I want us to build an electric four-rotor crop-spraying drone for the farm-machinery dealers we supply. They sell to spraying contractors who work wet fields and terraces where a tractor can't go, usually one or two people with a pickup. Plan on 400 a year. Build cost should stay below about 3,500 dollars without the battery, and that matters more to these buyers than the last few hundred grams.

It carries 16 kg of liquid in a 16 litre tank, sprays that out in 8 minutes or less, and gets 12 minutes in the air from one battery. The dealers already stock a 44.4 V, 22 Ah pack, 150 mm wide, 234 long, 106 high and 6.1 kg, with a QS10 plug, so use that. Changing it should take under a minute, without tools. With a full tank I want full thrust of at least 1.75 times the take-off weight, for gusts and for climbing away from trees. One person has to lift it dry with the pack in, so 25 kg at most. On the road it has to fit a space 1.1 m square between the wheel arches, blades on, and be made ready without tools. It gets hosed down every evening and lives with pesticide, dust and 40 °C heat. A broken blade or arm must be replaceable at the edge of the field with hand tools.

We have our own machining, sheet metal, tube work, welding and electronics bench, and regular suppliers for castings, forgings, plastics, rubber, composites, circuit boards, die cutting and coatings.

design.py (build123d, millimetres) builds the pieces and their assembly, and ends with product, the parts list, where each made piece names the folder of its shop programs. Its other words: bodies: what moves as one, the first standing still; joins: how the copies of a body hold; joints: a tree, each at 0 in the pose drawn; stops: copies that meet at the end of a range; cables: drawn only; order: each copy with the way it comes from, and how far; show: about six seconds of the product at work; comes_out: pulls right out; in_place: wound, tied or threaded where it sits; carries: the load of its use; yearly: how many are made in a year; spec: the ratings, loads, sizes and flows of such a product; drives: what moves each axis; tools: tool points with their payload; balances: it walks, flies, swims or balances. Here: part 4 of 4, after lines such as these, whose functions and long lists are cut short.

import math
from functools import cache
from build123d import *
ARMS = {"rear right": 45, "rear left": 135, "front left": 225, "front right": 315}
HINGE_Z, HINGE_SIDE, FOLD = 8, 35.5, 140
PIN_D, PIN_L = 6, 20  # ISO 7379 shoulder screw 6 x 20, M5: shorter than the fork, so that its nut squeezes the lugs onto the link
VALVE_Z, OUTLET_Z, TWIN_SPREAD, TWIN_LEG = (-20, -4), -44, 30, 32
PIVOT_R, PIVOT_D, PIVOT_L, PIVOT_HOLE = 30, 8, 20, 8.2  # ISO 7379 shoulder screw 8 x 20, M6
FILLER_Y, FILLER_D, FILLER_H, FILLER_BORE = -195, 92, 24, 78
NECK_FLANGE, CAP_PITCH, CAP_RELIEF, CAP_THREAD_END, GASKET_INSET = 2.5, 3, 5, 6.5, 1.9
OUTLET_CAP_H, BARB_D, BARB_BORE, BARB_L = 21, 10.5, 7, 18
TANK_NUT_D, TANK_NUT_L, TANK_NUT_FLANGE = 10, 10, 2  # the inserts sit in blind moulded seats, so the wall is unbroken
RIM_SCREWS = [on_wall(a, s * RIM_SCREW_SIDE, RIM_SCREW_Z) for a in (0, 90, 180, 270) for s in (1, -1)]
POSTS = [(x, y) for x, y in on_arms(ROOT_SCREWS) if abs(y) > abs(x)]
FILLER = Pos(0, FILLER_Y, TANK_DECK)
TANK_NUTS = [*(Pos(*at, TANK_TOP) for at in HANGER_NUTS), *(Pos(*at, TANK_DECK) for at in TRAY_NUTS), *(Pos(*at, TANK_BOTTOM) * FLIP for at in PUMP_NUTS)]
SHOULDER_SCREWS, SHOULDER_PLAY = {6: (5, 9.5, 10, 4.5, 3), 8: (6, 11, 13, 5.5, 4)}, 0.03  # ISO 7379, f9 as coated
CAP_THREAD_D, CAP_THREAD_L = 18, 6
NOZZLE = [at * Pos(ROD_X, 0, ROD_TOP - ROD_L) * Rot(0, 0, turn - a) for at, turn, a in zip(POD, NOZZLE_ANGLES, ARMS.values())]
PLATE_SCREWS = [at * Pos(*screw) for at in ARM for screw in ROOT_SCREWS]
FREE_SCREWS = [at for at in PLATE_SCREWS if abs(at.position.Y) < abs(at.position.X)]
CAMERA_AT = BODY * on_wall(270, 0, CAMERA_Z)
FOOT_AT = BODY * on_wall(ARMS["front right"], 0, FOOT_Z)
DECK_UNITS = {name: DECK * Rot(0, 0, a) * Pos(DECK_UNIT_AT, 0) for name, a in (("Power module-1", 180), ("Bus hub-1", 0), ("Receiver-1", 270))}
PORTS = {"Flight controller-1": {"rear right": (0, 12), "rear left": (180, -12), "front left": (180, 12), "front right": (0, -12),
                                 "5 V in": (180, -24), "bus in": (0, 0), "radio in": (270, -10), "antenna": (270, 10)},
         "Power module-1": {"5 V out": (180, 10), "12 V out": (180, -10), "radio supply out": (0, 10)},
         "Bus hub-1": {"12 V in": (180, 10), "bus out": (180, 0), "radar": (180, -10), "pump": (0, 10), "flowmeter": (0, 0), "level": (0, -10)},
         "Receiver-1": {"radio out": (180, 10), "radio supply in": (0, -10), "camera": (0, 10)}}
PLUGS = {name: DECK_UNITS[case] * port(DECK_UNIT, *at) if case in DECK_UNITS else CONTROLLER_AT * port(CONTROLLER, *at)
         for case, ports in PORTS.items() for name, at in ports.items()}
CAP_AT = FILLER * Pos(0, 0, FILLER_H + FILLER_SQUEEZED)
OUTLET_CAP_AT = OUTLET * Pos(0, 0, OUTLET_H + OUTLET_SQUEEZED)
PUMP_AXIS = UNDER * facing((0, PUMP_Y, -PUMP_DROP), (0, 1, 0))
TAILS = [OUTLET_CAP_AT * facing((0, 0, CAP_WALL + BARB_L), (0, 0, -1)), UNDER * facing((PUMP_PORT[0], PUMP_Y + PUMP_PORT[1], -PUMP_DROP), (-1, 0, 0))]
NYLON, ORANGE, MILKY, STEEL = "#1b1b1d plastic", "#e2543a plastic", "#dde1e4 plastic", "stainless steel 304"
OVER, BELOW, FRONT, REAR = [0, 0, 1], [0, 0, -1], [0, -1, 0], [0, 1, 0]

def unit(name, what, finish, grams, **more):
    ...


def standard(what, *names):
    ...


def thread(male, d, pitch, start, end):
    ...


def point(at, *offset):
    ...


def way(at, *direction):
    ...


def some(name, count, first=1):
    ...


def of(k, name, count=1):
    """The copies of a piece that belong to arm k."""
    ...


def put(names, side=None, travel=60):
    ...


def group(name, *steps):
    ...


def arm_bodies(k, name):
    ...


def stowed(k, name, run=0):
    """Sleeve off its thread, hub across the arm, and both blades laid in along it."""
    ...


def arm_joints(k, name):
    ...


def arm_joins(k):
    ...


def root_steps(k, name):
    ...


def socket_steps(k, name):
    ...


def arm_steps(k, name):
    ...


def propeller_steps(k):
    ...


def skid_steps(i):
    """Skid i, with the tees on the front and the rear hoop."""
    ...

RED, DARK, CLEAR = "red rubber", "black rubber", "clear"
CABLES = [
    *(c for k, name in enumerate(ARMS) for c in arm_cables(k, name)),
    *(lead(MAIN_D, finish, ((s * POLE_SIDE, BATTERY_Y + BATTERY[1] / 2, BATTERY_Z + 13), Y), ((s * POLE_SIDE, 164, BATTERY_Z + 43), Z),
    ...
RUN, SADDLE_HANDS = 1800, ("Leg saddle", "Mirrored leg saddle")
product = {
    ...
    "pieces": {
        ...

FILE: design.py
        **unit("Nozzle cap", "nozzle cap with gasket and flat-fan tip 110-01", "#17795a plastic", 8, material="acetal (POM)",
               threads=[thread(False, CAP_THREAD_D, 1.5, (0, 0, 0), (0, 0, CAP_THREAD_L))]),
        **unit("Grommet", "rubber grommet 20 x 16", DARK, 2, material="rubber EPDM"),
        **unit("Deck grommet", "rubber grommet 13 x 10", DARK, 0.7, material="rubber EPDM"),
        **unit("Hose grommet", "oval rubber grommet 34 x 12", DARK, 1, material="rubber EPDM"),
        **unit("Socket tie", "cable tie 4.8 x 200", "black plastic", 1.3, material="PA6"), **unit("Tube tie", "cable tie 4.8 x 200", "black plastic", 1.3, material="PA6"),
        **unit("Mast tie", "cable tie 2.5 x 100", "white plastic", 0.2, material="PA6"),
        **unit("Cable bush", "split rubber grommet 12 x 3", DARK, 1, material="rubber EPDM"),
        **unit("Skid plug", "rubber tube plug 18 x 1.5", DARK, 3, material="rubber EPDM"),
        **unit("Board spacer", "nylon spacer 6 x 3.2 x 4", "white plastic", 0.2, material="PA6"),
        **unit("Tank insert", "blind knurled tank insert M5, body 10 x 10 with 10.6 barbs, flange 14 x 2", "brass", 7, material="brass C360",
               threads=[thread(False, 5, 0.8, (0, 0, TANK_NUT_FLANGE), (0, 0, 1.5 - TANK_NUT_L))]),
        **unit("Blade bush", "bronze bush DIN 1850 8 x 14 x 6", "brass", 5.5, material="phosphor bronze"),
        **unit("Pivot screw", "shoulder screw ISO 7379 8 x 20, M6, class 12.9, zinc flake ISO 10683, with thread-locking patch", "zinc steel", 15, material="alloy steel 42CrMo4",
               threads=[thread(True, 6, 1, (0, 0, -PIVOT_L), (0, 0, -PIVOT_L - SHOULDER_SCREWS[PIVOT_D][1]))]),
        **unit("Hinge screw", "shoulder screw ISO 7379 6 x 20, M5, class 12.9, zinc flake ISO 10683", "zinc steel", 8, material="alloy steel 42CrMo4",
               threads=[thread(True, 5, 0.8, (0, 0, -PIN_L), (0, 0, -PIN_L - SHOULDER_SCREWS[PIN_D][1]))]),
        **unit("Tray screw", "flanged button head screw ISO 7380-2 M5 x 10", STEEL, 2.6, material=STEEL, threads=[thread(True, 5, 0.8, (0, 0, 0), (0, 0, -10))]),
        **unit("Pump plate screw", "flanged button head screw ISO 7380-2 M5 x 12", STEEL, 2.9, material=STEEL, threads=[thread(True, 5, 0.8, (0, 0, 0), (0, 0, -12))]),
        **unit("Hinge shim", "shim washer DIN 988 6 x 12 x 0.2", STEEL, 0.13, material=STEEL),
        **unit("Hanger clip", "two-hole saddle clip for 18 mm tube, 14 x 1.2", STEEL, 10, material=STEEL),
        **unit("Suction hose end", "polyurethane hose 9 x 12", CLEAR, 1, material="TPU"),  # the hose itself is one of the cables
        **unit("Pressure hose end", "polyurethane hose 5 x 8", CLEAR, 0.5, material="TPU"),  # likewise
        **unit("Hose clip", "spring band hose clip 13 mm", STEEL, 2, material="stainless spring steel 301"),
        "Sleeve ring": {"bought": "ORING 42x2", "material": "rubber NBR"},
        **unit("Disc spring", "disc spring DIN 2093 B 16 x 8.2 x 0.6, 1.05 free, 330 N at 0.8", STEEL, 0.7, material="stainless spring steel 301"),
        **unit("Shaft washer", "large washer ISO 7093 M5", STEEL, 1.5, material=STEEL),
        "Rim insert": {"bought": "INSERT M3x4"}, **standard("ISO2338 5x10", "Root dowel"), **standard("CLINCH M4", "Hanger nut"),
        **standard("BEARING 6001", "Bearing outer ring", "Bearing inner ring"),
        **standard("ISO4762 M3x6", "Flowmeter screw"), **standard("ISO4762 M3x8", "Radar screw"), **standard("ISO4762 M3x10", "Main tee screw"),
        **standard("ISO4762 M3x16", "Board screw"), **standard("ISO4762 M3x20", "Bar screw"), **standard("ISO4762 M4x8", "Motor screw", "Pump screw"),
        **standard("ISO4762 M4x10", "Upper plate screw"), **standard("ISO4762 M4x16", "Collar screw", "Hub screw"), **standard("ISO4762 M4x20", "Clamp screw"),
        **standard("ISO4762 M4x45", "Hoop screw"), **standard("ISO4762 M5x12", "Shaft screw"), **standard("ISO4762 M6x10", "Terminal screw"),
        **standard("ISO7380 M2.5x5", "Lid screw"), **standard("ISO7380 M4x8", "Hanger bolt"), **standard("ISO7380 M4x25", "Stop rod screw"),
        **standard("ISO7380 M3x8", "Camera screw"), **standard("ISO7380 M3x10", "Foot screw", "Speed controller screw"), **standard("ISO7380 M3x14", "Cover screw"),
        **standard("ISO7380 M3x6", "Inner socket screw", "Canopy screw"), **standard("ISO7380 M3x5", "Outer socket screw", "Mount cross screw"), **standard("ISO7380 M4x10", "Lower plate screw"),
        **standard("ISO7380 M5x12", "Hanger screw"),
        **standard("ISO7380 M4x30", "Tee screw"), **standard("ISO10642 M3x14", "Link screw"), **standard("ISO4026 M3x5", "Mast set screw"),
        **standard("TAPPING 2.9x9.5", "Battery socket screw"), **standard("TAPPING 2.9x13", "Side tee screw"),
        **standard("ISO10511 M3", "Board nut", "Bar nut"), **standard("ISO10511 M4", "Clamp nut", "Tee nut"), **standard("ISO7040 M5", "Hinge nut"),
    },
    "bodies": {"frame": ["Lower plate-1"], **{b: c for k, name in enumerate(ARMS) for b, c in arm_bodies(k, name).items()},
               "pump rotor": ["Pump rotor-1"], "filler cap": ["Filler cap-1", "Cap gasket-1", "Vent plug-1"]},
    "joins": [
        *(j for k in range(len(ARMS)) for j in arm_joins(k)),
        *([pad, piece, "glue"] for pad in some("Damping pad", 4) for piece in ("Upper plate-1", "Flight controller-1")),
        *([name, "Upper plate-1", "glue"] for name in DECK_UNITS),  # on double-sided tape
        *([f"Signal plug-{i + 1}", case, "press"] for i, case in enumerate(case for case, ports in PORTS.items() for _ in ports)),  # plugged in
        ["Battery plug-1", "Battery socket-1", "press"],  # plugged in, and pulled by hand at each change of pack
        *([insert, "Belly tray-1", "press"] for insert in some("Rim insert", len(RIM_SCREWS))),  # knurled, and melted in hot
        ["Grommet-1", "Belly tray-1", "snap"], ["Cable bush-1", "Canopy-1", "snap"], ["Antenna-1", "Mast-1", "glue"], ["Mast tie-1", "Mast-1", "tie"],
        *([terminal, "Distribution board-1", "solder"] for terminal in some("Main terminal", 2)),
        *([f"Hanger clip-{i + 1}", f"Leg hoop-{i // 2 + 1}", "clamp"] for i in range(4)),
        *([nut, f"Tank hanger-{i + 1}", "press"] for i in range(4) for nut in of(i, "Hanger nut", 2)),
        *([bar, "Leg hoop-1", "weld"] for bar in ("Upper bar-1", "Lower bar-1")),  # TIG fillets
        *([f"{name}-{i + 1}", f"Skid-{i % 2 + 1}", "press"] for name in ("Skid sleeve", "Skid plug") for i in range(4)),
        *([insert, "Tank-1", "press"] for insert in some("Tank insert", len(TANK_NUTS))),
        ["Sensor seal-1", "Tank-1", "snap"], ["Level sensor-1", "Sensor seal-1", "press"],
        ["Filler neck-1", "Tank-1", "weld"], ["Outlet neck-1", "Tank-1", "weld"],  # spin welds
        *([end, tail, "press"] for end, tail in zip(some("Suction hose end", 2), ("Outlet cap-1", "Pump-1"))),
        *([clip, end, "clamp"] for clip, end in zip(some("Hose clip", 2), some("Suction hose end", 2))),
        ["Pressure hose end-1", "Pump-1", "press"],  # gripped by the push-in port's collet
        ["Vent plug-1", "Filler cap-1", "snap"], ["Cap gasket-1", "Filler cap-1", "press"],
        *([pad, "Battery tray-1", "glue"] for pad in some("Battery pad", 2)),
        *([strap, piece, "tie"] for strap in some("Battery strap", 2) for piece in ("Battery-1", "Battery tray-1")),  # drawn tight and shut by hook and loop
    ],
    "joints": [
        *(j for k, name in enumerate(ARMS) for j in arm_joints(k, name)),
        {"name": "pump", "type": "hinge", "on": "frame", "moves": "pump rotor", "at": point(PUMP_AXIS, 0, 0, 80), "axis": REAR},
        {"name": "filler cap", "type": "screw", "on": "frame", "moves": "filler cap", "at": point(CAP_AT), "axis": OVER, "pitch": CAP_PITCH, "range": [0, 2160], "comes_out": True},
    ],
    "stops": [stop for k, name in enumerate(ARMS) for stop in (
        {"joint": f"{name} fold", "at": 0, "between": [*of(k, "Outer socket"), *of(k, "Inner socket")]},
        {"joint": f"{name} fold", "at": FOLD, "between": [*of(k, "Hinge collar"), *of(k, "Hinge link")]})],
    # A rotor lifts its quarter of the loaded craft with 3.5 N m at 2,750 rpm, and twice that with 7 N m at 3,900 rpm.
    "drives": [*({"joint": f"{name} rotor", "by": [*of(k, "Stator"), *of(k, "Magnet ring")], "rated": 3.5, "peak": 7.5, "speed": 23400, "brake": False} for k, name in enumerate(ARMS)),
               {"joint": "pump", "by": ["Pump-1", "Pump rotor-1"], "rated": 0.15, "peak": 0.3, "speed": 18000, "brake": False}],
    "tools": [{"on": "Tank-1", "at": [0, -30, 300], "payload_kg": 16}],
    "balances": True,
    "carries": [{"on": ["Tank-1"], "newtons": 160}],
    "cables": CABLES,
    "order": [
        *(root_steps(k, name) for k, name in enumerate(ARMS)),
        group("board", put("Distribution board-1"), put([*some("Motor socket", 4), *some("Main terminal", 2)], OVER, 20)),
        put("Lower plate-1"), put(some("Board spacer", 4), OVER), put("@board", OVER), put(some("Board screw", 4), OVER), put(some("Board nut", 4), BELOW),
        *(put(f"@{name} root", OVER) for name in ARMS), put(some("Lower plate screw", len(FREE_SCREWS)), BELOW),
        put("Upper plate-1", OVER), put(some("Upper plate screw", len(PLATE_SCREWS)), OVER),
        put(some("Damping pad", 4), OVER), put([*PORTS, *some("Aerial", 2)], OVER),
        *(put(f"Signal plug-{i + 1}", way(at, 0, 0, 1), 8) for i, at in enumerate(PLUGS.values())),
        *(step for k, name in enumerate(ARMS) for step in socket_steps(k, name)),
        group("belly", put("Belly tray-1"), *(put(of(i, "Rim insert", 2), way(RIM_SCREWS[2 * i], 0, 0, 1), 10) for i in range(4)),
              put("Body seal-1", OVER), put("Grommet-1", BELOW), put("Battery socket-1", BELOW), put(some("Battery socket screw", 2), BELOW),
              put(some("Push-in tee", 2), BELOW), put(some("Side tee screw", 4), BELOW)),
        put("@belly", BELOW), {"put": some("Cable lug", 2), "path": [[0, 0, 5], [0, 140, 0]]}, put(some("Terminal screw", 2), OVER),
        put(some("Saddle post", len(POSTS)), BELOW), put([c for name in SADDLE_HANDS for c in some(name, 2)], BELOW),
        group("front hoop", put("Leg hoop-1"), put("Upper bar-1", BELOW, 200), put("Lower bar-1", BELOW, 120),
              put("Radar plate-1", FRONT), put(["Radar-1", "Radome-1"], FRONT), put(some("Radar screw", 2), REAR), put(some("Bar screw", 4), REAR), put(some("Bar nut", 2), FRONT)),
        group("filler cap", put("Filler cap-1"), put("Cap gasket-1", BELOW), put("Vent plug-1", OVER)),
        group("tank", put("Tank-1"), put(some("Tank insert", 8), OVER, 30), put(some("Tank insert", 4, 9), BELOW, 30),
              put("Filler neck-1", OVER, 30), put("Outlet neck-1", BELOW, 30)),
        *(group(f"hanger {i + 1}", put(f"Tank hanger-{i + 1}"), put(of(i, "Hanger nut", 2), BELOW, 10)) for i in range(4)),
        group("landing gear", put("@tank"), put("Sensor seal-1", BELOW, 30), put("Level sensor-1", BELOW, 30),
              put("Strainer-1", BELOW), put("Outlet cap-1", BELOW), put("Pump plate-1", BELOW), put(some("Pump plate screw", 4), BELOW),
              put(["Pump-1", "Pump rotor-1"], BELOW), put(["Flowmeter-1", "Push-in tee-3"], BELOW),
              put([*some("Pump screw", 4), *some("Flowmeter screw", 2), *some("Main tee screw", 2)], BELOW),
              *(put(f"{name}-{i + 1}", way(at, 0, 0, -1), 20) for i, at in enumerate(TAILS) for name in ("Suction hose end", "Hose clip")),
              put("Pressure hose end-1", [-1, 0, 0], 20), put("Battery tray-1", OVER, 100), put(some("Tray screw", 4), OVER), put(some("Battery pad", 2), OVER, 100),
              *(put(f"@hanger {i + 1}", OVER) for i in range(4)), put(some("Hanger screw", 4), OVER),
              {"put": ["@front hoop"], "path": [[0, 0, 1], [0, -36, 0], [0, -66, -30], [0, -200, 0]]}, put("Leg hoop-2", OVER, 500),
              put(some("Hanger clip", 4), OVER), put(some("Hanger bolt", 8), OVER), *skid_steps(0), *skid_steps(1), put("@filler cap", OVER, 30)),
        put("@landing gear", BELOW, 100), put([c for name in SADDLE_HANDS for c in some(name, 2, 3)], BELOW, 20), put(some("Hoop screw", len(POSTS)), BELOW),
        put("Stop rod-1", FRONT), put(some("Stop rod screw", 2), REAR, 40),
        *(step for k, name in enumerate(ARMS) for step in arm_steps(k, name)),
        group("canopy", put("Canopy-1"), put(["Nose camera-1", *some("Nose lamp", 2)], way(CAMERA_AT, 0, 0, 1)), put(some("Camera screw", 2), way(CAMERA_AT, 0, 0, -1), 20),
              put("Mast foot-1", way(FOOT_AT, 0, 0, 1)), put(some("Foot screw", 2), way(FOOT_AT, 0, 0, -1), 20), put("Cable bush-1", way(FOOT_AT, 0, 0, 1), 10),
              put("Mast-1", OVER), put("Mast set screw-1", way(FOOT_AT, 0, 0, 1), 20), put("Antenna-1", OVER), {"put": ["Mast tie-1"], "in_place": "tied"}),
        put("@canopy", OVER, 120), *(put(of(i, "Canopy screw", 2), way(RIM_SCREWS[2 * i], 0, 0, 1), 20) for i in range(4)),
        *(step for k in range(len(ARMS)) for step in propeller_steps(k)),
        {"put": ["Battery-1"], "path": [[0, 0, 4.5], [0, 320, 0]]}, {"put": some("Battery strap", 2), "in_place": "tied"}, put("Battery plug-1", BELOW, 20),
    ],
    "show": [
        {"move": {**{f"{name} rotor": RUN * (-1) ** k for k, name in enumerate(ARMS)}, "pump": RUN}, "seconds": 3, "steady": True},
        {"move": {joint: v for k, name in enumerate(ARMS) for joint, v in stowed(k, name, RUN * (-1) ** k).items() if "blade" not in joint}, "seconds": 1},
        {"move": {joint: v for k, name in enumerate(ARMS) for joint, v in stowed(k, name).items() if "blade" in joint}, "seconds": 1},
        {"move": {f"{name} fold": FOLD for name in ARMS}, "seconds": 1.5},
    ],
    "spec": {"grams": 20100, "volts": 44.4, "watts": 4500, "run_hours": 0.2,
             "loads": [{"on": "Propeller hub-1", "newtons": 190, "way": OVER}],  # full thrust, which in flight all four rotors bear together, with the skids free
             "flows": [{"of": "water", "bar": 0, "in": point(FILLER, 0, 0, FILLER_H - 3), "out": point(OUTLET_CAP_AT, 0, 0, BARB_L), "bore": 2},
                       {"of": "water", "bar": 3.5, "in": point(NOZZLE[2], 0, 0, 10), "out": point(NOZZLE[2], 0, 0, OUTLET_Z - 17), "bore": 1}]},
}
